We keep being asked for a proper traditional reading lamp for desks and bedside tables: old-brass look, a column with an arm reaching out from it, and a pleated fabric shade. People want to put the light where the book is, so the height should adjust by at least 80 mm, the arm should swing through at least 270 degrees and the shade should tilt through at least 80. With the shade hanging straight, its centre should be at least 170 mm out from the column. All of it has to be set by hand, without tools. Once tightened, the lamp should take 50 N pressed down on top without sinking, and 0.6 N m on the shade without drooping.

It has to fit a small bedside table: base no more than 210 mm across, shade no more than 270, and never taller than 720 in any position. Keep it under 4.5 kg. It mustn't tip on an 8 degree slope however it's set. It's for dry rooms in UK homes, so 230 V, a BS 1363 plug and a switch within easy reach. It takes one ordinary E27 bulb, up to 40 W, with the glass at least 30 mm from the shade, and it must pass EN 60598.

We'll sell about 12,000 a year and I want the factory cost under £40. We're a general lighting maker with press, tube, welding, machining, plastics, polishing and shade-making departments. Foundries, die casters, platers, glassworks, wood turners, spring makers and electrical wholesalers are all within reach.

# The design

## What can load a lamp that stands free

I allow about 3.6 kg for the lamp, on a base 187 mm across. Pressed down at the arm's tip, 200 mm out, it tips at no more than 3.6 × 9.81 × 93 / (200 − 93) = 31 N. That puts 31 × 0.2 = 6.2 N m on the arm's root and the column, and I size both for this; a harder press nearer the column is left to the margin in their stresses. The other two loads come from the brief: 50 N down the column, and 0.6 N m at the shade's joint.

A mains lead also has to follow all three movements without being pulled, twisted or cut. That shapes the layout more than strength does.

## A column that telescopes

One way to adjust the height is a fixed column with the arm on a sliding clamp. For 80 mm of travel the lead then needs a loose loop outside, or a slot of that length in the column. I let an upper tube slide inside a lower one instead, and the lead stays inside.

The lower tube is 22 mm with a 1.5 mm wall, the upper one 15 mm with 2 mm. Both are stock steel tubes whose bores are the core sizes of their threads, M20x1 and M12x1, so their ends need only facing and tapping. The weakest section of the column is the M12 spigot of the hub that carries the arm. Its thread relief is 10.6 mm across around an 8 mm bore, and 6.2 N m over a section modulus of 79 mm³ is 78 MPa, a third of mild steel's yield.

The upper tube runs in a brass gland at the top of the lower tube and on a brass guide plug at its own foot. These are 99 mm apart with the column up, and further apart when it is down.

## Holding height and swing with one collar

A thumbscrew is the cheap lock. To hold 50 N at a friction of 0.15 it must press with 50 / (2 × 0.15) = 170 N on one spot, and it would score the plating at every tightening. I use a split brass sleeve, squeezed onto the tube by a cone inside a screwed collar. Half a turn frees it.

Moulded acetal would be cheaper. It would hold 85 to 115 N when freshly tightened, but creep may halve that, to between 43 and 58 N, until the collar is tightened again. Brass keeps its squeeze, but is stiffer to close, so the sleeve's wall is only 1.2 mm. Its section then has 1.43 mm⁴, and closing it onto a tube 0.2 mm under its bore takes 2π × 100,000 × 1.43 × 0.2 / (3 × 8.1³) = 113 N. A wall of 1.8 mm would take over 300 N.

A steel strip, 99 mm long and brazed along the upper tube, makes three of the stops. Its top meets the gland and ends the lift. Its sides meet an M3 screw in the lower tube and end the swing after 317 degrees, so nobody can wind up the lead. Downwards, the hub meets the collar.

Inside the lower tube the lead is a bought spiral of 9 turns, 17.5 mm across in a 19 mm bore. It stretches from 51 to 144 mm. A cord grip in the guide plug takes its pull, so the lead lies still in the hub and arm.

## The arm and a swivel with a lead through it

The arm is 11 mm steel tube with a 2 mm wall, bent to radii of 40 and 50 mm, both over three diameters. At its root, 6.2 N m over 109 mm³ gives 57 MPa. It is brazed into a socket in the hub.

A plain hinge with a bolt through its middle would block the lead. Here a steel drum lies in a cross bore of a brass ball, and only its shank, which ends in a stud, passes through the ball's front wall. The lead goes through a window in the drum and down a hollow stem. A wing key on the stud clamps the drum: 1 N m on an M5 thread gives about 1 kN, and two faces at 5.8 mm mean radius then hold 1000 × 0.15 × 5.8 × 2 = 1.7 N m. A washer keyed to the drum keeps tilting from undoing the key.

## Weight low down, brass only on the surface

A solid brass base, 187 by 10 mm, would take 2.3 kg of brass. The cost target rules that out. A cast-iron weight of about 1.8 kg sits under a 0.8 mm drawn steel cover instead. Tubes, arm, hub and collar are steel too, polished and brass plated. Solid brass stays where steel runs on it: gland, grip sleeve, guide plug and swivel ball.

A turned nipple ties the base together. Its M12 stud and nut clamp cover and weight, and its upper thread draws the lower tube down on the flared neck.

## Double insulation instead of an earth

Earthing would need a sound bond to every metal piece that can be touched, across the sliding column and the swivel. I keep the lead's sheath unbroken from the cord switch into a plastic lampholder, so the lamp can be class II.

## A shade that shows its pleats from inside

Three spokes carry a wire hoop, from which a clear PET liner hangs with a second hoop in its mouth, and the pleated cloth is glued to the liner. The 32 pleats come in eight panels, so that the cloth's grain follows them round the cone. Bias tape binds both rims. The bought shade ring clamps the frame to the lampholder's 40 mm thread.

## Making 12,000 a year

Cover, neck and socket cup are drawn, which asks for one thickness and generous radii. The weight is sand cast with draft and even walls. Round solid pieces are turned from bar, and leaded steel is kept to those that aren't brazed. The swivel ball is the exception to watch: it is of leaded C360 brass and is brazed to the arm, so it has to be heated slowly and evenly, or it may crack. The grip sleeve is turned, then its foot is milled to two tongues and its side is slit. The volume carries a zinc die for the wing key. Brazing comes before plating.

I buy the lampholder, shade ring, bulb, switch, plug with cord, spiral lead, cord fittings, O-ring, screws, nut and plain and spring washers.

## Putting it together around the lead

The upper tube gets its guide plug, gland, sleeve and collar, then the hub with its arm, the finial and the swivel. The lead is drawn through this finished top and gripped. Nipple, cover and weight are bolted together, and neck and lower tube go on. The top is lowered in while the lead's tail is drawn out of the neck, and the gland and stop screw are fitted. None of this turns the lead. Cup, lampholder, pad, shade, bulb and switch follow.

## Check against the brief

**Movement.** Height adjustment is met at 93.5 mm against 80, swing at 317 degrees against 270, tilt at 92 degrees against 80 and reach at 200 mm against 170. Collar and wing key are turned by hand, without tools.

**Size.** The base is met at 187 mm of the 210 allowed, and the shade at 241 of 270 over its binding. Height is met at 640 of 720, the top of the finial ring with the column up; the shade's rim reaches only about 630 at full tilt.

**Mass.** Met by estimate at about 3.6 kg, under the limit of 4.5; to be weighed.

**Tipping.** Met by estimate. With the centre of mass less than 45 mm off the axis and less than 200 mm up, the lamp tips beyond atan(48 / 200) = 13 degrees, and the brief asks for 8. To be confirmed on a tilting board.

**Shade joint.** Met by calculation at 1.7 N m against 0.9: the brief's 0.6, and about 0.3 from the weight of shade, holder and bulb at full tilt.

**Column under 50 N.** Met by calculation at 79 N, against 58 with the 8 N that the top itself weighs. With 1.5 N m on the collar, and a friction of 0.15 in its thread and cone, it presses on the sleeve with 1500 / (0.2 + 1.7 + 6.4) = 180 N; the terms are for the thread's pitch, its friction and the cone's. The cone's slope of 1 in 5 turns this into 180 / 0.2 = 900 N around the tube. Closing the sleeve takes 113 N of it, and at a cautious friction of 0.1 the rest holds (900 − 113) × 0.1 = 79 N. This is to be tested on the thinnest tube, with a collar that was tightened well beforehand, and the sleeve's wear on the plated tube has to be tested too.

**Electrical.** The E27 holder, 230 V supply, BS 1363 plug and a switch in the cord, less than half a metre from the base, are met, and the bulb's glass is over 60 mm from the liner, where 30 is asked. EN 60598, including temperatures with a 40 W bulb, is to be tested.

**Cost.** Not costed, so the £40 isn't shown yet; pieces, plating and assembly have to be priced before release. Plated steel, the iron weight, stock tube and bought electrical parts serve it. The drum and ball work against it, as each needs several set-ups.

One more point is still open: with the collar slack, an O-ring on the guide plug should just hold the top up. In a lower tube at the wide end of its tolerance the top will sink unless a hand holds it. Either the ring's groove must become shallower or the tube's bore be held to a closer tolerance, and the drag worked out again for both ends of it.

design.py (build123d, millimetres) builds the pieces and their assembly, and ends with product, the parts list, where each made piece names the folder of its shop programs. Its other words: bodies: what moves as one, the first standing still; joins: how the copies of a body hold; joints: a tree, each at 0 in the pose drawn; after: joints that move first; holds_by: the pair that keeps a setting, or hand, or load; stops: copies that meet at the end of a range; springs: their two ends; cables: drawn only; order: each copy with the way it comes from, and how far; show: about six seconds of the product at work; comes_out: pulls right out; along: threaded on before the wire is fixed; in_place: wound, tied or threaded where it sits; yearly: how many are made in a year; spec: the ratings, loads, sizes and flows of such a product; turn: leaves its place by turning. Part 1 of 2:

FILE: design.py
"""Bridge-arm table lamp: telescoping column, swan-neck arm, wing-key swivel and pleated shade."""
from itertools import combinations
from math import asin, atan, atan2, copysign, cos, degrees, hypot, pi, radians, sin, sqrt, tan

from build123d import *


HEIGHT = 640
PITCH, RELIEF_W, LEAD = 1, 1.8, 0.7  # fine lamp threads: pitch, width of a relief, depth of relief and chamfer
EDGE = 0.5  # radius of turned corners
SCREW_D, SCREW_PITCH, STOP_SCREW_L, LOCK_SCREW_L = 3, 0.5, 3, 5  # ISO 7380 stop screw, ISO 4026 locking screw

# Base
PAD_D, PAD_T = 186, 3
BASE_R, RIM_R, RIM_Z, STEP_R, STEP_Z, DECK_R, DECK_Z = 93.5, 92, 29, 82.5, 37, 67, 44.5
COVER_T, NECK_T = 0.8, 1
NECK_FOOT_R, NECK_WAIST_R, NECK_WAIST_Z, NECK_TOP_R, NECK_Z = 42, 26.5, 52.5, 16, 81
STUD_D, STUD_PITCH, STUD_HOLE, STUD_TIP_Z, STUD_THREAD, BASE_WASHER_T, NUT_H = 12, 1.75, 13, 18, 19, 2.5, 10.8  # ISO 4032 M12 nut
POST_D, NECK_HOLE = 24, 20.6  # the nipple's body stands under the neck's top, so that both clamps go through solid metal
WEIGHT_R, WEIGHT_T, HAT_R, RECESS_R, RECESS_Z, CAST_DRAFT = 90.5, 7, 45, 35, 35, 3
OUTLET_WAY, OUTLET_Z, BUSHING_D, BUSHING_FLATS = 60, 68, 10, 8.8  # the cord leaves at the back of the neck, by a double-D hole
NECK_SLOPE = (NECK_WAIST_R - NECK_TOP_R) / (NECK_Z - NECK_WAIST_Z)
OUTLET_SEAT = Pos(NECK_TOP_R + NECK_SLOPE * (NECK_Z - OUTLET_Z), 0, OUTLET_Z) * Rot(0, 90 - degrees(atan(NECK_SLOPE)), 0)

# The lamp's lead is a heat-set spiral cable with two straight tails. The spiral takes up the column's stroke and swing
FLEX_D, SPIRAL_D, SPIRAL_TURNS = 5, 17.5, 9  # 2 x 0.75, as its lower tail is a supply cord by EN 60598-1; its thickness and its coil
FOOT_ROOM, GRIP_ROOM = 3, 9  # in which its tails turn into the nipple's bore and into the cord grip
SLEEVING_D = 6  # silicone-glass sleeving covers the upper tail through hub, arm and swivel
PASSAGE_D, CORD_HOLE, BELL_R = 8, 6.5, 1.5  # its way; each mouth that it bends over is rounded
POST_BORE, GROMMET_HOLE, SIDE_HOLE_Z, MOUTH_CHAMFER = 14, 12, 65, 1  # wide, so that the neck may stand 10 degrees off the side hole
GRIP_D, GRIP_H, GRIP_THREAD, GRIP_L = 13, 5, 10, 5.5  # M10x1 cord grip

# Column
LOWER_D, UPPER_D = 22, 15
LOWER_WALL, UPPER_WALL, LOWER_THREAD, UPPER_THREAD = 1.5, 2, 20, 12  # the tubes' bores are their threads' core sizes
LOWER_SPIGOT, UPPER_SPIGOT, TAP_RUN = 18, 14, 2  # each spigot seats on its shoulder; the tap runs on past it
COLLAR_Z, COLLAR_H, COLLAR_D, BEAD_D, BEAD_H, WAIST_D, WAIST_Z = 385.5, 31.5, 30.5, 27, 4, 23.5, 4.7
SKIRT, TAKE_UP, COLLAR_TAPPED, COLLAR_MOUTH = 2, 1.5, 19, 15.5  # the collar hides the gland's flange and has room to tighten
GLAND_OUT, FLANGE_T, GLAND_BORE, NOTCH_W, NOTCH_DEEP = 14, 1.5, 15.2, 4, 2.5
SLEEVE_D, SLEEVE_H, SLEEVE_CONE, SLEEVE_TAPER, SLIT = 17.4, 12, 3.5, 0.2, 2  # a thin wall, so that closing it takes little of the squeeze
STRIP_W, STRIP_T, STRIP_L, STRIP_SUNK, STRIP_PLAY = 3, 2, 99, 0.4, 0.1  # the strip lies in a keyseat of the upper tube
GUIDE_D, GUIDE_H = 18.7, 9
DRAG_D, DRAG_CORD, GROOVE_D, GROOVE_W = 15, 2, 15.6, 2.7  # O-ring 15 x 2, squeezed 15%: its drag of 11 N holds the 8 N of the eased column
POST_Z = NECK_Z - NECK_T
FOOT_Z = NECK_Z - 0.1  # the land that centres the neck ends below its face, so that the tube's end bears
GLAND_L = GLAND_OUT + FLANGE_T + LOWER_SPIGOT
LOWER_TOP = COLLAR_Z + SKIRT - FLANGE_T
SLEEVE_Z = COLLAR_Z + SKIRT + GLAND_OUT
STRIP_Z = SLEEVE_Z - GLAND_L - STRIP_L
STOP_Z, STOP_R = STRIP_Z + SCREW_D, LOWER_D / 2 - STOP_SCREW_L
SPIRAL_R, SPIRAL_Z, SPIRAL_TOP = (SPIRAL_D - FLEX_D) / 2, FOOT_Z + LOWER_SPIGOT + FOOT_ROOM + FLEX_D / 2, STRIP_Z - GUIDE_H - GRIP_H - GRIP_ROOM - FLEX_D / 2

# Hub, arm and finial
HUB_D, HUB_Z, HUB_H, HUB_BEAD_D = 20, 511, 25, 19
ARM_D, ARM_RUN, ARM_R1, ARM_RISE, ARM_SLOPE, ARM_R2, ARM_END, ARM_DROP = 11, 34.5, 40, 63, 52, 50, 17, 46
ARM_WALL, SOCKET_D, SOCKET_X, TAIL_SEAT = 2, 11.1, 3.5, 5  # brazed sockets, whose flat floors seat arm and tail
ARM_BORE = ARM_D - 2 * ARM_WALL
BALL_D, BALL_X = 22, 71
BALL_THREAD, BALL_SPIGOT = 8, 10
CAP_Z, CAP_D, CAP_H, CONE_Z, CONE_D, CONE_TOP_D = 592.5, 18.5, 18.5, 8, 14, 11
RING_R, RING_WIRE, RING_WAY = 15.5, 3.5, -12
EYE_D, EYE_Z, RING_GAP = 4.5, 15.5, 24  # the ring's ends are sprung into the cap
ARM_Z = HUB_Z + HUB_H / 2
TOP_TUBE_Z = HUB_Z + HUB_H + BEAD_H
BALL_FLAT = sqrt(BALL_D**2 - ARM_D**2) / 2
TAIL_L = BALL_X - BALL_FLAT - TAIL_SEAT
RING_Z = HEIGHT - RING_R - RING_WIRE / 2
rise, end = radians(ARM_RISE), radians(ARM_END)
REACH = ARM_RUN + (ARM_R1 + ARM_R2) * sin(rise) + ARM_SLOPE * cos(rise) + ARM_R2 * cos(end) + ARM_DROP * sin(end)
SWIVEL_Z = ARM_Z + (ARM_R1 + ARM_R2) * (1 - cos(rise)) + ARM_SLOPE * sin(rise) - ARM_R2 * (1 - sin(end)) - ARM_DROP * cos(end)

# Swivel, measured from its centre
SWIVEL_D, SWIVEL_FRONT, SWIVEL_NECK_D, SWIVEL_NECK = 22, 8, 13.5, 20.5
SWIVEL_BACK, SWIVEL_SEAT, DRUM_D, DRUM_FACE, DRUM_PLAY = 7, 13, 15, 6, 0.1
TILT = 49  # of the shade's axis from plumb
TILT_IN, TILT_OUT = -10, 82
STEM_NECK, STEM_SOCKET, STEM_TIP, STEM_SHOULDER, SLOT_W = 10, 10.1, 2, 11.5, 10.4  # the stem is brazed into the drum, its tip on the socket's floor
STEM_D, STEM_END, NIPPLE_D, NIPPLE_L, NIPPLE_HOLE = 12.5, 20, 10, 10, 10.2  # M10x1 lampholder entry
PIVOT_D, PIVOT_PITCH, PIVOT_HOLE, WINDOW_W, WINDOW_AT, BELL_AT = 5, 0.8, 7.6, 8, 2.5, 7
SHANK_D, SHANK_FLATS, SHANK_PLAY = 7.5, 5.2, 0.03  # the flats make the washer turn with the drum, so that tilting can't undo the key
WASHER_D, WASHER_T = 15, 1.5
WASHER_SLOT = SHANK_D + 0.2, SHANK_FLATS + SHANK_PLAY
WAVE_T = 0.5  # DIN 137 washers, pressed flat
KEY_BOSS_D, KEY_BOSS_L, KEY_W, KEY_L, KEY_T, KEY_MID, KEY_WAY = 8, 12, 21, 14, 2.6, 12, 40
KEY_TAPPED, KEY_DRILLED = 8, 9.5
KEY_Y = SWIVEL_FRONT + WASHER_T + WAVE_T
PIVOT_END = KEY_Y + KEY_TAPPED - 1.5 * PIVOT_PITCH
FLATS_Y, SHANK_END = SWIVEL_FRONT - 0.5, SWIVEL_FRONT + WASHER_T - 0.3  # the shank ends inside the washer, so that the key clamps
SLOT_ENDS = [(TILT_IN - ARM_END, -1), (TILT_OUT - ARM_END, 1)]

# Socket and shade, measured down their axis from the swivel's centre
CUP_D, CUP_H, CUP_T, CUP_DOME = 44, 40, 0.6, 14
HOLDER_D, HOLDER_CAP, HOLDER_L, TERMINAL_AT, TERMINAL_X = 40, 30, 62, 20, 7  # holder with a 40 x 2.5 shade thread
E27_D, E27_PITCH, E27_DEEP, SHROUD_D, SHROUD_L = 27, 3.63, 22, 31, 7  # IEC 60238 E27; the shroud covers the rest of the bulb's cap
LOCK_AT, ACCESS_D = 4.5, 5  # the holder's locking screw, and the hole for its key in the back of the cup
FITTER_D, FITTER_HOLE, FITTER_T = 64, 41, 1.5  # E27 shade fitter
SHADE_AT, SHADE_H, TOP_R, MOUTH_R = 34, 167, 72, 117.5  # radii over the liner
PLEATS, PLEAT_LAP, PLEAT_TUCK, BINDING_W = 32, 12, 20, 10
LINER_T, CLOTH_T, PLEAT_DEPTH = 0.3, 0.3, 2.4
PANELS = 8  # the cloth is laid in panels, so that every pleat follows the grain; their seams lie under pleats
WIRE_D, SPOKES, SPOKE_D, SPOKE_R, SPOKE_FLAT, SPOKE_BEND, SNIP_D = 2.5, 3, 4, 23.5, 10.5, 6, 3.5
FITTER_AT = STEM_END + CUP_H
HOLDER_AT = STEM_END + CUP_T
ACCESS = Pos(0, CUP_D / 2 - CUP_DOME, -CUP_DOME) * Rot(degrees(asin((CUP_DOME - CUP_T - LOCK_AT) / (CUP_DOME - CUP_T / 2))) - 90, 0, 0) * Pos(0, 0, CUP_DOME)
CONTACT_AT = HOLDER_L - SHROUD_L - E27_DEEP
FLARE = (MOUTH_R - TOP_R) / SHADE_H
LINER_L = SHADE_H * hypot(1, FLARE) - 1  # its edges stop short of the bindings' folds
TOP_HOOP_R, MOUTH_HOOP_R = (TOP_R + FLARE * at - (LINER_T + WIRE_D / 2) * hypot(1, FLARE) for at in (WIRE_D / 2, SHADE_H - WIRE_D / 2))

# Cord switch and plug, lying on the table
SWITCH_L, SWITCH_W, SWITCH_T, ROCKER_L, ROCKER_W, ROCK = 55, 26, 12, 16, 13, 10
SWITCH_AT = Pos(251.5, -131, SWITCH_W / 2) * Rot(90, 0, 0) * Rot(0, -75, 0)
PLUG_L, PLUG_W, PLUG_T, PIN_SPAN, PIN_W, PIN_T, PIN_L, EARTH_W, EARTH_L = 48, 50, 22, 22.2, 6.35, 4, 17.7, 8, 22.7  # BS 1363 plug
PLUG_AT = Pos(350, -170, PLUG_T / 2)

UP, DOWN = (Align.CENTER, Align.CENTER, Align.MIN), (Align.CENTER, Align.CENTER, Align.MAX)

# Outsides of the drawn shells as (r, z, corner radius), from the axis to the rim
COVER_LINE = [(0, DECK_Z), (NECK_FOOT_R + 3, DECK_Z, 60), (DECK_R - 0.5, DECK_Z - 1.5, 4), (DECK_R + 0.5, STEP_Z, 1.6),
              (STEP_R - 0.5, STEP_Z - 1, 4), (STEP_R + 0.5, RIM_Z + 0.5, 1.6), (RIM_R, RIM_Z, 2.5), (BASE_R, PAD_T)]
NECK_LINE = [(0, NECK_Z), (NECK_TOP_R, NECK_Z, 3), (NECK_WAIST_R, NECK_WAIST_Z, 25), (NECK_FOOT_R - 6, DECK_Z + NECK_T, 12), (NECK_FOOT_R, DECK_Z + NECK_T)]
CUP_LINE = [(0, 0), (CUP_D / 2, 0, CUP_DOME), (CUP_D / 2, -CUP_H)]


def section(*corners):
    """Half section through (r, z) corners; a third number rounds that corner."""
    with BuildSketch() as sketch:
        Polygon(*[c[:2] for c in corners], align=None)
        for r, z, *radius in corners:
            if radius:
                fillet(sketch.vertices().sort_by_distance((r, z, 0))[0], radius[0])
    return Plane.XZ * sketch.face()


def wall(thickness, corners):
    """Section of a sheet that lies to the right of a line of (x, y, radius) corners."""
    near, radii = [Vector(*c[:2]) for c in corners], [c[2] for c in corners[1:-1]]
    right = [(b - a).normalized().rotate(Axis.Z, -90) for a, b in zip(near, near[1:])]
    far = [p + (n + m) * thickness / (1 + n.dot(m)) for p, n, m in zip(near, right[:1] + right, right + right[-1:])]
    with BuildSketch() as sketch:
        with BuildLine():
            FilletPolyline(*near, radius=radii)
            FilletPolyline(*far, radius=[r + copysign(thickness, n.cross(m).Z) for r, n, m in zip(radii, right, right[1:])])
            Line(near[0], far[0])
            Line(near[-1], far[-1])
        make_face()
    return sketch.face()


def spigot(d, length, z=0, way=-1):
    """Corners of a threaded spigot with its relief, from the shoulder at z to the tip."""
    r, root = d / 2, d / 2 - LEAD
    return [(root, z, EDGE), (root, z + way * RELIEF_W), (r, z + way * (RELIEF_W + LEAD)), (r, z + way * (length - LEAD)), (root, z + way * length)]


def drilled(d, depth):
    """What a twist drill takes out, down from z = 0."""
    return Solid.revolve(section((0, 0), (d / 2, 0), (d / 2, -depth), (0, -depth - d / 2 / tan(radians(59)))), 360, Axis.Z)


def bell_mouth(bore, depth=0):
    """What rounds the mouth of a bore that runs down from z = 0, and clears the way to it from z = depth."""
    r, wide = bore / 2, bore / 2 + BELL_R
    with BuildPart() as part:
        with BuildSketch(Plane.XZ):
            with BuildLine():
                Polyline((r, -BELL_R), (0, -BELL_R), (0, depth + EDGE), (wide, depth + EDGE), (wide, 0))
                RadiusArc((r, -BELL_R), (wide, 0), BELL_R)
            make_face()
        revolve(axis=Axis.Z)
    return part.part


def double_d(d, flats):
    with BuildSketch() as sketch:
        Circle(d / 2)
        Rectangle(2 * d, flats, mode=Mode.INTERSECT)
    return sketch.sketch


def make_pad():
    with BuildPart() as part:
        Cylinder(PAD_D / 2, PAD_T, align=UP)
    return part.part


def make_weight():
    top, flange, lean = DECK_Z - COVER_T, PAD_T + WEIGHT_T, tan(radians(CAST_DRAFT))
    with BuildPart() as part:
        revolve(section((0, top), (HAT_R - lean * (top - flange), top, 3), (HAT_R, flange, 5), (WEIGHT_R - lean * WEIGHT_T, flange, 2), (WEIGHT_R, PAD_T),
                        (RECESS_R + lean * (RECESS_Z - PAD_T), PAD_T, 3), (RECESS_R, RECESS_Z, 5), (0, RECESS_Z)), Axis.Z)
        Hole(STUD_HOLE / 2)
    return part.part


def make_base_cover():
    with BuildPart() as part:
        revolve(Plane.XZ * wall(COVER_T, COVER_LINE), Axis.Z)
        Hole(STUD_HOLE / 2)
    return part.part


def make_neck():
    with BuildPart() as part:
        revolve(Plane.XZ * wall(NECK_T, NECK_LINE), Axis.Z)
        Hole(NECK_HOLE / 2)
        with BuildSketch(OUTLET_SEAT):
            add(double_d(BUSHING_D, BUSHING_FLATS))
        extrude(amount=3 * NECK_T, both=True, mode=Mode.SUBTRACT)
    return part.part


def make_foot_nipple():  # the cord comes down its bore and leaves by the side hole, which first takes a tommy bar
    post, land, stud, top = POST_D / 2, LOWER_THREAD / 2, STUD_D / 2, FOOT_Z + LOWER_SPIGOT
    with BuildPart() as part:
        revolve(section((0, STUD_TIP_Z), (stud - LEAD, STUD_TIP_Z), (stud, STUD_TIP_Z + LEAD), (stud, DECK_Z, EDGE), (post, DECK_Z), (post, POST_Z),
                        (land, POST_Z, EDGE), (land, FOOT_Z), *spigot(LOWER_THREAD, LOWER_SPIGOT, FOOT_Z, 1), (0, top)), Axis.Z)
        with Locations((0, 0, top)):
            add(drilled(POST_BORE, top - SIDE_HOLE_Z + POST_BORE / 2), mode=Mode.SUBTRACT)
            CounterSinkHole(POST_BORE / 2, POST_BORE / 2 + MOUTH_CHAMFER, LOWER_SPIGOT, 90)
        with Locations(Pos(0, 0, SIDE_HOLE_Z) * Rot(0, 90, 0)):
            Cylinder(GROMMET_HOLE / 2, post, align=UP, mode=Mode.SUBTRACT)
    return part.part


def tapped_tube(d, thread, depth, length):
    with BuildPart() as part:
        Cylinder(d / 2, length, align=UP)
        Hole((thread - PITCH) / 2)
        with Locations((0, 0, 0), (0, 0, length - depth)):
            Cylinder(thread / 2, depth, align=UP, mode=Mode.SUBTRACT)
    return part.part


def make_lower_tube():
    with BuildPart() as part:
        add(tapped_tube(LOWER_D, LOWER_THREAD, LOWER_SPIGOT + TAP_RUN, LOWER_TOP - NECK_Z))
        with Locations(Pos(LOWER_D / 2, 0, STOP_Z - NECK_Z) * Rot(0, 90, 0)):  # for the stop screw, at the back
            Hole(SCREW_D / 2, STOP_SCREW_L)
    return part.part


def make_upper_tube():
    with BuildPart() as part:
        add(tapped_tube(UPPER_D, UPPER_THREAD, UPPER_SPIGOT + TAP_RUN, HUB_Z - STRIP_Z))
        with BuildSketch(Plane.YZ.offset(UPPER_D / 2)):
            SlotCenterToCenter(2 * STRIP_L, STRIP_W + STRIP_PLAY, rotation=90)
        extrude(amount=-STRIP_SUNK, mode=Mode.SUBTRACT)
    return part.part


def make_top_tube():
    return tapped_tube(UPPER_D, UPPER_THREAD, UPPER_SPIGOT + TAP_RUN, CAP_Z - TOP_TUBE_Z)


def make_stop_strip():  # its sides meet the stop screw and end the swing, its top meets the gland and ends the lift
    with BuildPart() as part:
        Box(STRIP_T, STRIP_W, STRIP_L, align=(Align.MIN, Align.CENTER, Align.MIN))
    return part.part


def make_gland():  # upper bearing of the column; its flange seats on the tube, its notches take the driver, then key the sleeve
    flange, seat = LOWER_D / 2, -GLAND_OUT - FLANGE_T
    with BuildPart() as part:
        revolve(section((0, 0), *spigot(LOWER_THREAD, GLAND_OUT, -GLAND_OUT, 1)[::-1], (flange, -GLAND_OUT), (flange, seat),
                        *spigot(LOWER_THREAD, LOWER_SPIGOT, seat), (0, -GLAND_L)), Axis.Z)
        with Locations(Pos(), Pos(0, 0, -GLAND_L) * Rot(180, 0, 0)):
            CounterSinkHole(GLAND_BORE / 2, GLAND_BORE / 2 + EDGE / 2, counter_sink_angle=90)
        Box(NOTCH_W, LOWER_THREAD, NOTCH_DEEP, align=DOWN, mode=Mode.SUBTRACT)
    return part.part


def make_grip_sleeve():  # turned, then milled to two tongues at its foot, which the gland's notches key, and slit
    r, bore, foot = SLEEVE_D / 2, UPPER_D / 2, 0.5 - NOTCH_DEEP
    with BuildPart() as part:
        revolve(section((bore, foot), (r, foot), (r, SLEEVE_H - SLEEVE_CONE), (r - SLEEVE_TAPER * SLEEVE_CONE, SLEEVE_H), (bore, SLEEVE_H)), Axis.Z)
        with PolarLocations((NOTCH_W - 0.3) / 2, 2):
            Box(SLEEVE_D, 2 * SLEEVE_D, NOTCH_DEEP, align=(Align.MIN, Align.CENTER, Align.MAX), mode=Mode.SUBTRACT)
        Box(SLEEVE_D, SLIT, SLEEVE_H, align=(Align.MIN, Align.CENTER, Align.MIN), mode=Mode.SUBTRACT)
    return part.part


# Skirt, core of the thread, and the cone that closes the grip sleeve
SKIRT_R, CORE_R = LOWER_D / 2 + 0.15, (LOWER_THREAD - PITCH) / 2
COLLAR_BORE = [(SKIRT_R, 0), (SKIRT_R, SKIRT + TAKE_UP), (CORE_R, SKIRT + TAKE_UP),
               *[(r, SKIRT + GLAND_OUT + SLEEVE_H - SLEEVE_CONE + (SLEEVE_D / 2 - r) / SLEEVE_TAPER) for r in (CORE_R, COLLAR_MOUTH / 2)], (COLLAR_MOUTH / 2, COLLAR_H)]


def make_collar():
    bead, waist = BEAD_D / 2, WAIST_D / 2
    crown = WAIST_Z - (bead - waist)
    with BuildPart() as part:
        with BuildSketch(Plane.XZ) as outside:
            with BuildLine():
                FilletPolyline((waist, WAIST_Z), (bead, crown), (bead, 0), (0, 0), radius=1.8)
                Line((0, 0), (0, COLLAR_H))
                FilletPolyline((0, COLLAR_H), (bead, COLLAR_H), (bead, COLLAR_H - crown), (waist, COLLAR_H - WAIST_Z), radius=1.8)
                ThreePointArc((waist, COLLAR_H - WAIST_Z), (COLLAR_D / 2, COLLAR_H / 2), (waist, WAIST_Z))
            make_face()
            fillet([v for v in outside.vertices() if abs(v.X - waist) < 0.01], EDGE)
        revolve(axis=Axis.Z)
        revolve(section((0, 0), *COLLAR_BORE, (0, COLLAR_H)), Axis.Z, mode=Mode.SUBTRACT)
        Cylinder(LOWER_THREAD / 2, COLLAR_TAPPED, align=UP, mode=Mode.SUBTRACT)
    return part.part


def guide_blank():
    r = GUIDE_D / 2
    with BuildPart() as part:
        revolve(section((0, -GUIDE_H), (r - LEAD, -GUIDE_H), (r, LEAD - GUIDE_H), (r, 0), *spigot(UPPER_THREAD, UPPER_SPIGOT, way=1), (0, UPPER_SPIGOT)), Axis.Z)
    return part.part


def make_guide_plug():  # lower bearing of the column; it carries the drag ring and the cord grip
    with BuildPart() as part:
        add(guide_blank())
        with Locations((0, 0, -(GUIDE_H + GROOVE_W) / 2)):
            add(make_washer(GROOVE_D, LOWER_D, GROOVE_W), mode=Mode.SUBTRACT)
        with Locations((0, 0, UPPER_SPIGOT)):
            CounterSinkHole(PASSAGE_D / 2, PASSAGE_D / 2 + EDGE, counter_sink_angle=90)
        with Locations(Pos(0, 0, -GUIDE_H) * Rot(180, 0, 0)):
            add(drilled(GRIP_THREAD - PITCH, GUIDE_H), mode=Mode.SUBTRACT)
            Hole(GRIP_THREAD / 2, GRIP_L + TAP_RUN)
    return part.part

def make_hub():  # the cord's way is a plain elbow, shut toward tail and top
    r, bead, top = HUB_D / 2, HUB_BEAD_D / 2, HUB_H + BEAD_H
    with BuildPart() as part:
        revolve(section((0, -UPPER_SPIGOT), *spigot(UPPER_THREAD, UPPER_SPIGOT)[::-1], (r, 0, EDGE), (r, HUB_H, EDGE), (bead - 1.7, HUB_H, EDGE), (bead, HUB_H + 1.7, 1.5), (bead, top, 1.5),
                        *spigot(UPPER_THREAD, UPPER_SPIGOT, top, 1), (0, top + UPPER_SPIGOT)), Axis.Z)
        with Locations(Pos(0, 0, -UPPER_SPIGOT) * Rot(180, 0, 0)):
            add(drilled(PASSAGE_D, UPPER_SPIGOT + HUB_H / 2 + SOCKET_D / 2), mode=Mode.SUBTRACT)
            CounterSinkHole(PASSAGE_D / 2, PASSAGE_D / 2 + EDGE, UPPER_SPIGOT, 90)
        with Locations(Pos(-r, 0, HUB_H / 2) * Rot(0, -90, 0)):
            CounterBoreHole(ARM_BORE / 2 + BELL_R, SOCKET_D / 2, r - SOCKET_X, r)
        with Locations(Pos(r, 0, HUB_H / 2) * Rot(0, 90, 0)):
            Hole(SOCKET_D / 2, r - TAIL_SEAT)
    return part.part


def make_arm():
    with BuildPart() as part:
        with BuildLine(Plane.XZ) as path:
            run = Line((-SOCKET_X, 0), (-ARM_RUN, 0))
            dip = JernArc(run @ 1, run % 1, ARM_R1, -ARM_RISE)
            slope = PolarLine(dip @ 1, ARM_SLOPE, 180 - ARM_RISE)
            crest = JernArc(slope @ 1, slope % 1, ARM_R2, ARM_RISE + 90 - ARM_END)
            PolarLine(crest @ 1, ARM_DROP - SWIVEL_SEAT, 270 - ARM_END)
        with BuildSketch(Plane.YZ.offset(-SOCKET_X)):
            Circle(ARM_D / 2)
            Circle(ARM_BORE / 2, mode=Mode.SUBTRACT)
        sweep(path=path.wire())
        fillet(part.faces().sort_by(Axis.X)[-1].inner_wires()[0].edges(), BELL_R)  # the inside of the cord's bend in the hub
    return part.part


def make_tail_stub():
    with BuildPart() as part:
        Cylinder(ARM_D / 2, TAIL_L, align=DOWN)
        Hole(ARM_BORE / 2)
        Hole(BALL_THREAD / 2, BALL_SPIGOT + TAP_RUN)
    return part.part


def make_tail_ball():
    with BuildPart() as part:
        Sphere(BALL_D / 2)
        split(bisect_by=Plane.XY.offset(-BALL_FLAT))
        revolve(section((0, 0), (ARM_D / 2 - 1, 0), (ARM_D / 2 - 1, -BALL_FLAT), *spigot(BALL_THREAD, BALL_SPIGOT, -BALL_FLAT), (0, -BALL_FLAT - BALL_SPIGOT)), Axis.Z)
    return part.part


def make_cap():
    r = CAP_D / 2
    with BuildPart() as part:
        revolve(section((0, -UPPER_SPIGOT), *spigot(UPPER_THREAD, UPPER_SPIGOT)[::-1], (r, 0, 1.6), (r, BEAD_H, 0.9), (r - 2.2, BEAD_H, EDGE), (r, BEAD_H + 2.2, 1),
                        (r, CONE_Z, 1), (CONE_D / 2, CONE_Z, EDGE), (CONE_TOP_D / 2, CAP_H, EDGE), (0, CAP_H)), Axis.Z)
        with Locations(Pos(0, 0, EYE_Z) * Rot(0, 90, 0)):
            Hole(EYE_D / 2)
    return part.part


def hoop(radius, wire, gap=0):
    with BuildPart() as part:
        with BuildSketch(Plane.XZ.rotated((0, 0, gap / 2))):
            with Locations((radius, 0)):
                Circle(wire / 2)
        revolve(axis=Axis.Z, revolution_arc=360 - gap)
    return part.part


def make_ring():
    return hoop(RING_R, RING_WIRE, RING_GAP)


def swivel_blank():
    with BuildPart() as part:
        Sphere(SWIVEL_D / 2)
        Cylinder(SWIVEL_NECK_D / 2, SWIVEL_NECK, align=UP)
        fillet(part.edges().filter_by(Plane.XY), EDGE)
    return part.part


# The stem swings in a notch that is open to the back; its two ends are the stops
NOTCH_LINE = [Vector(-side * STEM_NECK / 2, -far).rotate(Axis.Z, -angle) for angle, side in SLOT_ENDS for far in (0, 2 * SWIVEL_D)[::-side]]


def make_swivel_ball():
    """The neck points up z, the key's side is -y."""
    with BuildPart() as part:
        add(swivel_blank())
        split(bisect_by=Plane.XZ.offset(SWIVEL_FRONT), keep=Keep.BOTTOM)
        split(bisect_by=Plane.XZ.offset(-SWIVEL_BACK), keep=Keep.TOP)
        with Locations((0, 0, SWIVEL_NECK)):
            CounterBoreHole(ARM_BORE / 2, SOCKET_D / 2, SWIVEL_NECK - SWIVEL_SEAT, SWIVEL_NECK)
        with Locations(Pos(0, 0, BELL_AT) * Rot(180, 0, 0)):
            add(bell_mouth(ARM_BORE, BELL_AT), mode=Mode.SUBTRACT)
        with Locations(Pos(0, SWIVEL_BACK, 0) * Rot(-90, 0, 0)):
            CounterBoreHole(PIVOT_HOLE / 2, DRUM_D / 2, SWIVEL_BACK + DRUM_FACE)
        with Locations(Pos(0, -DRUM_FACE, 0) * Rot(-90, 0, 0)):
            CounterSinkHole(PIVOT_HOLE / 2, PIVOT_HOLE / 2 + EDGE, 1, 90)
        with BuildSketch(Plane.XZ.offset(SLOT_W / 2)):
            Polygon(*NOTCH_LINE, align=None)
        extrude(amount=SWIVEL_D, dir=(0, 1, 0), mode=Mode.SUBTRACT)
    return part.part


def drum_blank():
    r, shank = (DRUM_D - DRUM_PLAY) / 2, SHANK_D / 2
    with BuildPart() as part:
        revolve(section((0, -SWIVEL_FRONT), (r, -SWIVEL_FRONT, 1), (r, DRUM_FACE, EDGE), (shank, DRUM_FACE, EDGE), (shank, SHANK_END),
                        *spigot(PIVOT_D, PIVOT_END - SHANK_END, SHANK_END, 1), (0, PIVOT_END)), Axis.Z)
    return part.part


def make_swivel_drum():  # its stud gets a locking patch, which keeps the key from creeping round
    """The stud points up z, the stem's hole along -y, the cord's window along +y."""
    with BuildPart() as part:
        add(drum_blank())
        with Locations(*[(0, side * (SHANK_FLATS + SHANK_D) / 2, FLATS_Y) for side in (-1, 1)]):
            Box(SHANK_D, SHANK_D, SHANK_D, align=UP, mode=Mode.SUBTRACT)
        with Locations((0, -WINDOW_AT, 0)):
            Box(DRUM_D, DRUM_D, WINDOW_W, align=(Align.CENTER, Align.MIN, Align.CENTER), mode=Mode.SUBTRACT)
        with Locations(Pos(0, -DRUM_D / 2, 0) * Rot(90, 0, 0)):
            Hole(STEM_SOCKET / 2, DRUM_D / 2 - STEM_TIP)
    return part.part


def make_swivel_stem():
    r, body = STEM_NECK / 2, STEM_D / 2
    with BuildPart() as part:
        revolve(section((0, -STEM_TIP), (r, -STEM_TIP), (r, -STEM_SHOULDER, EDGE), (body, -STEM_SHOULDER, EDGE), (body, -STEM_END),
                        *spigot(NIPPLE_D, NIPPLE_L, -STEM_END), (0, -STEM_END - NIPPLE_L)), Axis.Z)
        Hole(CORD_HOLE / 2)
        with Locations((0, 0, -STEM_TIP)):
            add(bell_mouth(CORD_HOLE), mode=Mode.SUBTRACT)
    return part.part


def make_key_washer():  # its slot takes the drum's flats
    with BuildPart() as part:
        with BuildSketch():
            Circle(WASHER_D / 2)
            RectangleRounded(*WASHER_SLOT, EDGE, mode=Mode.SUBTRACT)
        extrude(amount=WASHER_T)
    return part.part


def key_blank():
    """The boss stands on z = 0, the paddle lies in the xz plane."""
    r = KEY_BOSS_D / 2
    with BuildPart() as part:
        with BuildSketch(Plane.XZ):
            with Locations((0, KEY_MID)):
                Ellipse(KEY_W / 2, KEY_L / 2)
        extrude(amount=KEY_T / 2, both=True)
        fillet(part.edges().filter_by(GeomType.ELLIPSE), 1)
        revolve(section((0, 0), (r, 0), (r - 0.3, KEY_BOSS_L, 3), (0, KEY_BOSS_L)), Axis.Z)
    return part.part


def make_wing_key():
    with BuildPart() as part:
        add(key_blank())
        with Locations(Rot(180, 0, 0)):
            add(drilled(PIVOT_D - PIVOT_PITCH, KEY_DRILLED), mode=Mode.SUBTRACT)
            Hole(PIVOT_D / 2, KEY_TAPPED)
    return part.part


def make_socket_cup():
    with BuildPart() as part:
        revolve(Plane.XZ * wall(CUP_T, CUP_LINE), Axis.Z)
        Hole(NIPPLE_HOLE / 2)
        with Locations(ACCESS):
            Hole(ACCESS_D / 2, 3 * CUP_T)
    return part.part


def make_fitter():
    with BuildPart() as part:
        Cylinder(FITTER_D / 2, FITTER_T, align=DOWN)
        Hole(FITTER_HOLE / 2)
    return part.part


# A spoke lies on the fitter and ends under the top hoop, which sinks into it as they are welded
SET_DOWN = 0.15
SPOKE_TIP_R, SPOKE_LOW, SPOKE_HIGH = TOP_HOOP_R + WIRE_D / 2, SPOKE_D / 2 - FITTER_AT, SET_DOWN - SHADE_AT - WIRE_D - SPOKE_D / 2
SPOKE_LINE = [(SPOKE_R, SPOKE_LOW), (SPOKE_R + SPOKE_FLAT, SPOKE_LOW), (SPOKE_TIP_R - SPOKE_FLAT, SPOKE_HIGH), (SPOKE_TIP_R, SPOKE_HIGH)]


def make_spoke():
    with BuildPart() as part:
        with BuildLine(Plane.XZ) as path:
            FilletPolyline(*SPOKE_LINE, radius=SPOKE_BEND)
        with BuildSketch(Plane.YZ.offset(SPOKE_R)):
            with Locations((0, SPOKE_LOW)):
                Circle(SPOKE_D / 2)
        sweep(path=path.wire())
    return part.part


def make_top_hoop():
    return hoop(TOP_HOOP_R, WIRE_D)


def make_mouth_hoop():
    return hoop(MOUTH_HOOP_R, WIRE_D)


def make_liner():  # clear film, cut flat and rolled, that carries the pleats; its lap seam is drawn flush
    with BuildPart() as part:
        with BuildSketch(Plane.XZ):
            with Locations(((TOP_R + MOUTH_R) / 2, -SHADE_H / 2)):
                Rectangle(LINER_T, LINER_L, rotation=degrees(atan(FLARE)), align=(Align.MAX, Align.CENTER))
        revolve(axis=Axis.Z)
    return part.part


def pleat_corners(radius):
    """Folds of one panel: each pleat lies on the liner, laps over the next and is tucked under. The last hides the next panel's edge."""
    step, tuck = 2 * pi / PLEATS, radians(PLEAT_TUCK)
    half = radius * tan(step / 2)
    hidden, free = Vector(radius, PLEAT_LAP * sin(tuck) / sin(tuck + step) - half), Vector(radius, half + PLEAT_LAP)
    folds = [fold.rotate(Axis.Z, degrees(step) * k) for k in range(PLEATS // PANELS) for fold in (hidden, free)]
    return [*folds, (folds[-1] + hidden.rotate(Axis.Z, 360 / PANELS)) / 2]


def make_pleated_panel():
    with BuildPart() as part:
        for radius, z in (TOP_R, 0), (MOUTH_R, -SHADE_H):
            with BuildSketch(Plane.XY.offset(z)):
                add(wall(CLOTH_T, [(c.X, c.Y, CLOTH_T * (2 - k % 2)) for k, c in enumerate(pleat_corners(radius))]))
        loft(ruled=True)
    return part.part


def binding_line(radius, flare, hoop_r):  # the tape's lapped ends are drawn flush
    """Outside of a tape that runs up the liner, round the hoop, over the rim at z = 0 and down the pleats. It shuts the hoop in."""
    inside, outside = radius - (LINER_T + CLOTH_T) * hypot(1, flare), radius + PLEAT_DEPTH + CLOTH_T
    bead, under = hoop_r - WIRE_D / 2 - CLOTH_T, WIRE_D + CLOTH_T
    return [(inside + flare * BINDING_W, -BINDING_W), (inside + flare * under, -under, 0.2), (bead, -under, 1.5), (bead, CLOTH_T, 1.5),
            (outside - flare * CLOTH_T, CLOTH_T, 1), (outside + flare * BINDING_W, -BINDING_W)]


TOP_BINDING_LINE, MOUTH_BINDING_LINE = binding_line(TOP_R, FLARE, TOP_HOOP_R), binding_line(MOUTH_R, -FLARE, MOUTH_HOOP_R)


def make_top_binding():
    with BuildPart() as part:
        revolve(Plane.XZ * wall(CLOTH_T, TOP_BINDING_LINE), Axis.Z)
        with Locations((0, 0, -WIRE_D + CLOTH_T)), PolarLocations(TOP_HOOP_R, SPOKES):  # snipped where a spoke meets the hoop
            Cylinder(SNIP_D / 2, WIRE_D, align=DOWN, mode=Mode.SUBTRACT)
    return part.part


def make_mouth_binding():
    with BuildPart() as part:
        revolve(Plane.XZ * wall(CLOTH_T, MOUTH_BINDING_LINE), Axis.Z)
    return part.part


# Bought parts
def make_washer(bore, outside, thickness):
    with BuildPart() as part:
        Cylinder(outside / 2, thickness, align=UP)
        Hole(bore / 2)
    return part.part


def make_base_nut():
    with BuildPart() as part:
        with BuildSketch():
            RegularPolygon(9, 6, major_radius=False)
            Circle(STUD_D / 2, mode=Mode.SUBTRACT)
        extrude(amount=NUT_H)
    return part.part


def make_stop_screw():
    with BuildPart() as part:
        revolve(section((0, 1.65), (1.15, 1.65), (2.85, 0.75, 1), (2.85, 0), (SCREW_D / 2, 0), (SCREW_D / 2, -STOP_SCREW_L), (0, -STOP_SCREW_L)), Axis.Z)
        with BuildSketch(Plane.XY.offset(0.6)):
            RegularPolygon(1, 6, major_radius=False)
        extrude(amount=2, mode=Mode.SUBTRACT)
    return part.part


def make_locking_screw():
    with BuildPart() as part:
        Cylinder(SCREW_D / 2, LOCK_SCREW_L, align=DOWN)
        with BuildSketch():
            RegularPolygon(0.75, 6, major_radius=False)
        extrude(amount=-2, mode=Mode.SUBTRACT)
    return part.part


def make_cord_bushing():  # snaps into the neck and pinches the cord
    r = BUSHING_D / 2
    with BuildPart() as part:
        revolve(section((0, 0), (r - 0.05, 0), (r - 0.05, -1.5), (r + 0.4, -1.5), (r - 0.6, -6), (0, -6)), Axis.Z)
        Box(2 * BUSHING_D, BUSHING_FLATS - 0.1, 2 * BUSHING_D, mode=Mode.INTERSECT)
        revolve(section((0, 2.5), (r + 1.5, 2.5, 1), (r + 1.5, 0), (0, 0)), Axis.Z)
        Hole(FLEX_D / 2)
    return part.part


def make_grommet():  # lines the nipple's side hole, squeezed 0.3; the neck keeps it in
    with BuildPart() as part:
        Cylinder(GROMMET_HOLE / 2 + 1, 1, align=UP)
        Cylinder((GROMMET_HOLE + 0.3) / 2, (POST_D - POST_BORE) / 2 + 1, align=DOWN)
        Hole(GROMMET_HOLE / 2 - 1)
    return part.part


def make_cord_grip():  # closes on the lead as it is screwed home, so that the spiral's pull and twist end here
    with BuildPart() as part:
        Cylinder(GRIP_D / 2, GRIP_H, align=DOWN)
        Cylinder(GRIP_THREAD / 2, GRIP_L, align=UP)
        Hole(FLEX_D / 2)
    return part.part


def make_spiral_lead():  # 50 long when closed, 51 with the column down, 144 with it up
    height = SPIRAL_TOP - SPIRAL_Z
    with BuildPart() as part:
        with BuildLine():
            coil = Helix(height / SPIRAL_TURNS, height, SPIRAL_R)
        with BuildSketch(Plane(coil @ 0, z_dir=coil % 0)):
            Circle(FLEX_D / 2)
        sweep(path=coil, is_frenet=True)
    return part.part


def make_lampholder():
    r, boss = HOLDER_D / 2, NIPPLE_D / 2 + LOCK_SCREW_L
    with BuildPart() as part:
        revolve(section((0, 0), (7.5, 0), (boss, -2), (boss, -8), (r - 1, -8, 7), (r - 1, -HOLDER_CAP), (r, -HOLDER_CAP), (r, -HOLDER_L), (0, -HOLDER_L)), Axis.Z)
        Hole(NIPPLE_D / 2, NIPPLE_L + 2)
        with Locations(Pos(0, boss, -LOCK_AT) * Rot(-90, 0, 0)):
            Hole(SCREW_D / 2, boss)
        with Locations((0, 0, -TERMINAL_AT)):
            Cylinder(TERMINAL_X + 4, TERMINAL_AT - NIPPLE_L - 2, align=UP, mode=Mode.SUBTRACT)
        with Locations(Pos(0, 0, -HOLDER_L) * Rot(180, 0, 0)):
            CounterBoreHole(E27_D / 2, SHROUD_D / 2, SHROUD_L, SHROUD_L + E27_DEEP)
    return part.part


def make_shade_ring():
    with BuildPart() as part:
        Cylinder(28, 2.5, align=DOWN)
        Cylinder(23.5, 12, align=DOWN)
        Hole(HOLDER_D / 2)
    return part.part


def make_bulb():  # A60 on an E27 cap
    with BuildPart() as part:
        revolve(section((0, 0), (5, 0), (9, -3), (E27_D / 2, -3), (E27_D / 2, -26), (17, -44), (25, -58), (0, -58)), Axis.Z)
        with Locations((0, 0, -74)):
            Sphere(30)
    return part.part


def make_cord_switch():
    with BuildPart() as part:
        with BuildSketch():
            RectangleRounded(SWITCH_L, SWITCH_W, 4)
        extrude(amount=SWITCH_T / 2, both=True)
        fillet(part.edges().filter_by(Plane.XY), 1)
        with BuildSketch():
            RectangleRounded(ROCKER_L + 2, ROCKER_W + 0.6, 4)
        extrude(amount=SWITCH_T, mode=Mode.SUBTRACT)
        with BuildSketch(Plane.XY.offset(-0.15)):  # seam of its two shells
            RectangleRounded(SWITCH_L + 1, SWITCH_W + 1, 4)
            RectangleRounded(SWITCH_L - 0.6, SWITCH_W - 0.6, 3.7, mode=Mode.SUBTRACT)
        extrude(amount=0.3, mode=Mode.SUBTRACT)
    return part.part


def make_rocker():
    with BuildPart() as part:
        with BuildSketch():
            RectangleRounded(ROCKER_L, ROCKER_W, 4)
        extrude(amount=5)
        with Locations(Pos(0, 0, 28.5) * Rot(90, 0, 0)):
            Cylinder(25, ROCKER_W, mode=Mode.SUBTRACT)
    return part.part


def make_plug():  # lies on its back; its third pin only opens the socket's shutters
    with BuildPart() as part:
        with BuildSketch(Plane.XY.offset(-PLUG_T / 2)):
            RectangleRounded(PLUG_L, PLUG_W, 10, align=(Align.MIN, Align.CENTER))
        extrude(amount=PLUG_T)
        with Locations(((PLUG_L - PIN_SPAN) / 2, 0, PLUG_T / 2)):
            with Locations((0, -PIN_SPAN / 2), (0, PIN_SPAN / 2)):
                Box(PIN_T, PIN_W, PIN_L, align=UP)
            with Locations((PIN_SPAN, 0)):
                Box(EARTH_W, PIN_T, EARTH_L, align=UP)
    return part.part


REAR = Rot(0, 0, OUTLET_WAY)
OUTLET = REAR * OUTLET_SEAT
SLIDER = Rot(0, 0, OUTLET_WAY + 180) * Pos(0, 0, STRIP_Z)
SIDE_HOLE = REAR * Pos(POST_D / 2, 0, SIDE_HOLE_Z) * Rot(0, 90, 0)
SWIVEL = Pos(-REACH, 0, SWIVEL_Z)
HEAD = SWIVEL * Rot(0, TILT, 0)
PIVOT = HEAD * Rot(90, 0, 0)
SHADE = HEAD * Pos(0, 0, -SHADE_AT)
HOLDER = HEAD * Pos(0, 0, -HOLDER_AT)
ROCKER = SWITCH_AT * Pos(0, 0, SWITCH_T / 2 - 2.5)

if __name__ == "__main__":
    spoke, panel = make_spoke(), make_pleated_panel()
    assembly = Compound(children=[
        Pos() * make_weight(),  # Weight-1
        Pos() * make_pad(),  # Pad-1
        Pos() * make_base_cover(),  # Base cover-1
        REAR * make_neck(),  # Neck-1
        OUTLET * make_cord_bushing(),  # Cord bushing-1
        REAR * make_foot_nipple(),  # Foot nipple-1
        SIDE_HOLE * make_grommet(),  # Grommet-1
        Pos(0, 0, RECESS_Z - BASE_WASHER_T) * make_washer(13, 24, BASE_WASHER_T),  # Base washer-1
        Pos(0, 0, RECESS_Z - BASE_WASHER_T - WAVE_T) * make_washer(13, 24, WAVE_T),  # Base spring washer-1
        Pos(0, 0, RECESS_Z - BASE_WASHER_T - WAVE_T - NUT_H) * make_base_nut(),  # Base nut-1

        REAR * Pos(0, 0, NECK_Z) * make_lower_tube(),  # Lower tube-1
        REAR * Pos(LOWER_D / 2, 0, STOP_Z) * Rot(0, 90, 0) * make_stop_screw(),  # Stop screw-1
        Pos(0, 0, SPIRAL_Z) * make_spiral_lead(),  # Spiral lead-1
        Pos(0, 0, SLEEVE_Z) * make_gland(),  # Gland-1
        Pos(0, 0, SLEEVE_Z) * make_grip_sleeve(),  # Grip sleeve-1
        Pos(0, 0, COLLAR_Z) * make_collar(),  # Collar-1
        SLIDER * make_upper_tube(),  # Upper tube-1
        SLIDER * Pos(UPPER_D / 2 - STRIP_SUNK, 0, 0) * make_stop_strip(),  # Stop strip-1
        SLIDER * make_guide_plug(),  # Guide plug-1
        SLIDER * Pos(0, 0, -GUIDE_H / 2) * hoop((DRAG_D + DRAG_CORD) / 2, DRAG_CORD),  # Drag ring-1
        SLIDER * Pos(0, 0, -GUIDE_H) * make_cord_grip(),  # Cord grip-1
        Pos(0, 0, HUB_Z) * make_hub(),  # Hub-1
        Pos(0, 0, ARM_Z) * make_arm(),  # Arm-1
        Pos(BALL_X - BALL_FLAT, 0, ARM_Z) * Rot(0, 90, 0) * make_tail_stub(),  # Tail stub-1
        Pos(BALL_X, 0, ARM_Z) * Rot(0, 90, 0) * make_tail_ball(),  # Tail ball-1
        Pos(0, 0, TOP_TUBE_Z) * make_top_tube(),  # Top tube-1
        Pos(0, 0, CAP_Z) * Rot(0, 0, RING_WAY) * make_cap(),  # Cap-1
        Pos(0, 0, RING_Z) * Rot(0, 0, RING_WAY) * Rot(90, 0, -90) * make_ring(),  # Ring-1
        SWIVEL * Rot(0, ARM_END, 0) * make_swivel_ball(),  # Swivel ball-1
        PIVOT * make_swivel_drum(),  # Swivel drum-1
        HEAD * make_swivel_stem(),  # Swivel stem-1
        PIVOT * Pos(0, 0, SWIVEL_FRONT) * make_key_washer(),  # Key washer-1
        PIVOT * Pos(0, 0, KEY_Y - WAVE_T) * make_washer(5.3, 10, WAVE_T),  # Key spring washer-1
        PIVOT * Pos(0, 0, KEY_Y) * Rot(0, 0, TILT - KEY_WAY) * make_wing_key(),  # Wing key-1
        HEAD * Pos(0, 0, -STEM_END) * make_socket_cup(),  # Socket cup-1
        HOLDER * make_lampholder(),  # Lampholder-1
        HOLDER * Pos(0, NIPPLE_D / 2 + LOCK_SCREW_L, -LOCK_AT) * Rot(-90, 0, 0) * make_locking_screw(),  # Locking screw-1
        HEAD * Pos(0, 0, -FITTER_AT - FITTER_T) * make_shade_ring(),  # Shade ring-1
        HOLDER * Pos(0, 0, -CONTACT_AT) * make_bulb(),  # Bulb-1
        HEAD * Pos(0, 0, -FITTER_AT) * make_fitter(),  # Fitter-1
        *[HEAD * Rot(0, 0, 360 * k / SPOKES) * spoke for k in range(SPOKES)],  # Spoke
        SHADE * Pos(0, 0, -WIRE_D / 2) * Rot(0, 0, 180 / SPOKES) * make_top_hoop(),  # Top hoop-1
        SHADE * Pos(0, 0, WIRE_D / 2 - SHADE_H) * make_mouth_hoop(),  # Mouth hoop-1
        SHADE * make_liner(),  # Liner-1
        *[SHADE * Rot(0, 0, 360 * k / PANELS) * panel for k in range(PANELS)],  # Pleated panel
        SHADE * make_top_binding(),  # Top binding-1
        SHADE * Pos(0, 0, -SHADE_H) * Rot(180, 0, 0) * make_mouth_binding(),  # Mouth binding-1
        SWITCH_AT * make_cord_switch(),  # Cord switch-1
        ROCKER * Rot(0, ROCK, 0) * make_rocker(),  # Rocker-1
        PLUG_AT * make_plug(),  # Plug-1
    ])


def point(place, x=0, y=0, z=0):
    return list((place * Pos(x, y, z)).position)


def way(place, x=0, y=0, z=0):
    return list((place * Pos(x, y, z)).position - place.position)


def made(name, material, finish, **more):
    return {name: {"folder": name.lower().replace(" ", "_"), "material": material, "finish": finish, **more}}


def thread(male, d, z0, z1, pitch=PITCH):
    return {"male": male, "d": d, "pitch": pitch, "from": [0, 0, z0], "to": [0, 0, z1]}


def side_thread(start, end):
    return {"male": False, "d": SCREW_D, "pitch": SCREW_PITCH, "from": start, "to": end}


def both_ends(d, spigot_l, length):
    return [thread(False, d, 0, spigot_l + TAP_RUN), thread(False, d, length, length - spigot_l - TAP_RUN)]


def put(copy, side, travel):
    return {"put": [copy], "from": side, "travel": travel}


BRASS, CREAM, WHITE, BLACK = "antique brass", "#eedfc2 fabric", "white paint", "black plastic"
SHEET, FREE, MILD = "steel DC01", "free-cutting steel 11SMnPb30", "mild steel S235"
ABOVE, BELOW, FRONT, BACK = [0, 0, 1], [0, 0, -1], [0, -1, 0], [0, 1, 0]
TO_SWIVEL, TO_MOUTH = way(HEAD, z=1), way(HEAD, z=-1)
SPOKE_COPIES = [f"Spoke-{k + 1}" for k in range(SPOKES)]
PANEL_COPIES = [f"Pleated panel-{k + 1}" for k in range(PANELS)]
SLACKEN, EASE = 180, 90  # degrees that free the collar and the key
COLLAR_OFF, KEY_OFF, BULB_OFF = (round(360 * turns) for turns in ((GLAND_OUT - TAKE_UP) / PITCH, (PIVOT_END - KEY_Y) / PIVOT_PITCH, E27_DEEP / E27_PITCH))
STROKE = HUB_Z - COLLAR_Z - COLLAR_H - PITCH * SLACKEN / 360
SWING = 180 - degrees(atan2(SCREW_D / 2, STOP_R) + asin(STRIP_W / 2 / hypot(SCREW_D / 2, STOP_R)))
# Class II, so without an earth: the lead keeps its sheath from the switch to the grip inside the plastic holder
CORD = {"d": 4, "finish": "black rubber"}
TAIL, SLEEVED = {**CORD, "d": FLEX_D}, {"d": SLEEVING_D, "finish": "white rubber"}
SWITCH = "inline cord switch 250 V 2 A, single pole, with screw terminals and cord clamps"
HOLDER_NAME = "E27 lampholder 250 V 4 A, class II, with shroud: cap with metal M10x1 entry and cord grip, and a body that is wired, then snapped in"
LEAD_NAME = "PUR spiral cable 2 x 0.75, 300 V, 90 C, coil 17.5 x 50, stretches 1:4, tails 0.45 m and 0.65 m, the longer in silicone-glass sleeving"
SPIRAL_ENDS = ["base", [SPIRAL_R, 0, SPIRAL_Z]], ["column", [SPIRAL_R, 0, SPIRAL_TOP]]
arm_path = [(-ARM_RUN, ARM_Z, 0), (-ARM_RUN - ARM_R1 * sin(rise), ARM_Z + ARM_R1 * (1 - cos(rise)), ARM_RISE)]
crest_x, crest_z = ARM_R2 * cos(end) + ARM_DROP * sin(end) - REACH, SWIVEL_Z + ARM_DROP * cos(end) - ARM_R2 * sin(end)
arm_path += [(crest_x + ARM_R2 * sin(radians(a)), crest_z + ARM_R2 * cos(radians(a)), a) for a in (ARM_RISE, 20, -25, ARM_END - 90)]

product = {
    "name": "Bridge-arm table lamp with pleated shade",
    "yearly": 12000,
    "pieces": {
        **made("Weight", "cast iron", "black paint"),
        **made("Pad", "felt", "black felt"),
        **made("Base cover", SHEET, BRASS),
        **made("Neck", SHEET, BRASS),
        **made("Foot nipple", FREE, "zinc steel", threads=[thread(True, LOWER_THREAD, FOOT_Z + RELIEF_W, FOOT_Z + LOWER_SPIGOT), thread(True, STUD_D, STUD_TIP_Z, STUD_TIP_Z + STUD_THREAD, STUD_PITCH)]),
        **made("Lower tube", MILD, BRASS, threads=[*both_ends(LOWER_THREAD, LOWER_SPIGOT, LOWER_TOP - NECK_Z),
                                                   side_thread(*([r, 0, STOP_Z - NECK_Z] for r in (LOWER_D / 2, LOWER_D / 2 - LOWER_WALL)))]),
        **made("Stop strip", MILD, BRASS),
        **made("Gland", "brass C360", "brass", threads=[thread(True, LOWER_THREAD, 0, RELIEF_W - GLAND_OUT), thread(True, LOWER_THREAD, LOWER_SPIGOT - RELIEF_W - GLAND_L, -GLAND_L)]),
        **made("Grip sleeve", "brass C360", "brass"),
        **made("Collar", FREE, BRASS, threads=[thread(False, LOWER_THREAD, SKIRT + TAKE_UP, COLLAR_TAPPED)]),
        **made("Upper tube", MILD, BRASS, threads=both_ends(UPPER_THREAD, UPPER_SPIGOT, HUB_Z - STRIP_Z)),
        **made("Guide plug", "brass C360", "brass", threads=[thread(True, UPPER_THREAD, RELIEF_W, UPPER_SPIGOT), thread(False, GRIP_THREAD, -GUIDE_H, GRIP_L + TAP_RUN - GUIDE_H)]),
        **made("Hub", MILD, BRASS, threads=[thread(True, UPPER_THREAD, -RELIEF_W, -UPPER_SPIGOT), thread(True, UPPER_THREAD, HUB_H + BEAD_H + RELIEF_W, HUB_H + BEAD_H + UPPER_SPIGOT)]),
        **made("Arm", MILD, BRASS),
        **made("Tail stub", MILD, BRASS, threads=[thread(False, BALL_THREAD, 0, -BALL_SPIGOT - TAP_RUN)]),
        **made("Tail ball", FREE, BRASS, threads=[thread(True, BALL_THREAD, -BALL_FLAT - RELIEF_W, -BALL_FLAT - BALL_SPIGOT)]),
        **made("Top tube", MILD, BRASS, threads=both_ends(UPPER_THREAD, UPPER_SPIGOT, CAP_Z - TOP_TUBE_Z)),
        **made("Cap", MILD, BRASS, threads=[thread(True, UPPER_THREAD, -RELIEF_W, -UPPER_SPIGOT)]),
        **made("Ring", MILD, BRASS),
        **made("Swivel ball", "brass C360", BRASS),
        **made("Swivel drum", MILD, BRASS, threads=[thread(True, PIVOT_D, SHANK_END + RELIEF_W, PIVOT_END, PIVOT_PITCH)]),
        **made("Swivel stem", MILD, BRASS, threads=[thread(True, NIPPLE_D, -STEM_END - RELIEF_W, -STEM_END - NIPPLE_L)]),
        **made("Key washer", "steel C45", "blackened steel"),
        **made("Wing key", "zinc", BRASS, threads=[thread(False, PIVOT_D, 0, KEY_TAPPED, PIVOT_PITCH)]),
        **made("Socket cup", SHEET, BRASS),
        **made("Fitter", SHEET, WHITE),
        **made("Spoke", MILD, WHITE),
        **made("Top hoop", MILD, WHITE),
        **made("Mouth hoop", MILD, WHITE),
        **made("Liner", "PET", "clear"),
        **made("Pleated panel", "fabric", CREAM),
        **made("Top binding", "fabric", CREAM),
        **made("Mouth binding", "fabric", CREAM),
        "Base washer": {"bought": "ISO7089 M12"},
        "Base spring washer": {"bought": "DIN137 M12"},
        "Base nut": {"bought": "ISO4032 M12"},
        "Stop screw": {"bought": "ISO7380 M3x3", "finish": BRASS},
        "Locking screw": {"bought": "ISO4026 M3x5"},
        "Drag ring": {"bought": "ORING 15x2"},
        "Key spring washer": {"bought": "DIN137 M5", "finish": "blackened steel"},
        "Cord bushing": {"bought": "strain relief bushing (grommet and cord clamp) for a 10 x 8.8 double-D hole", "material": "PA6", "finish": BLACK, "grams": 1},
        "Grommet": {"bought": "push-in cable grommet for a 12 hole", "material": "rubber", "finish": "black rubber", "grams": 0.4},
        "Cord grip": {"bought": "collet cord grip (strain relief bushing) M10x1", "material": "PA6", "finish": BLACK, "grams": 1, "threads": [thread(True, GRIP_THREAD, 0, GRIP_L)]},
        "Spiral lead": {"bought": LEAD_NAME, "material": "TPU", "finish": "black rubber", "grams": 55},
        "Lampholder": {"bought": HOLDER_NAME, "material": "PBT-GF30", "finish": "white plastic", "grams": 35,
                       "threads": [thread(False, NIPPLE_D, 0, -NIPPLE_L - 2), thread(True, HOLDER_D, -HOLDER_CAP, -HOLDER_L, 2.5), thread(False, E27_D, SHROUD_L - HOLDER_L, -CONTACT_AT, E27_PITCH),
                                   side_thread([0, NIPPLE_D / 2 + LOCK_SCREW_L, -LOCK_AT], [0, NIPPLE_D / 2, -LOCK_AT])]},
        "Shade ring": {"bought": "shade ring 40 x 2.5", "material": "PBT-GF30", "finish": "white plastic", "grams": 8, "threads": [thread(False, HOLDER_D, 0, -12, 2.5)]},
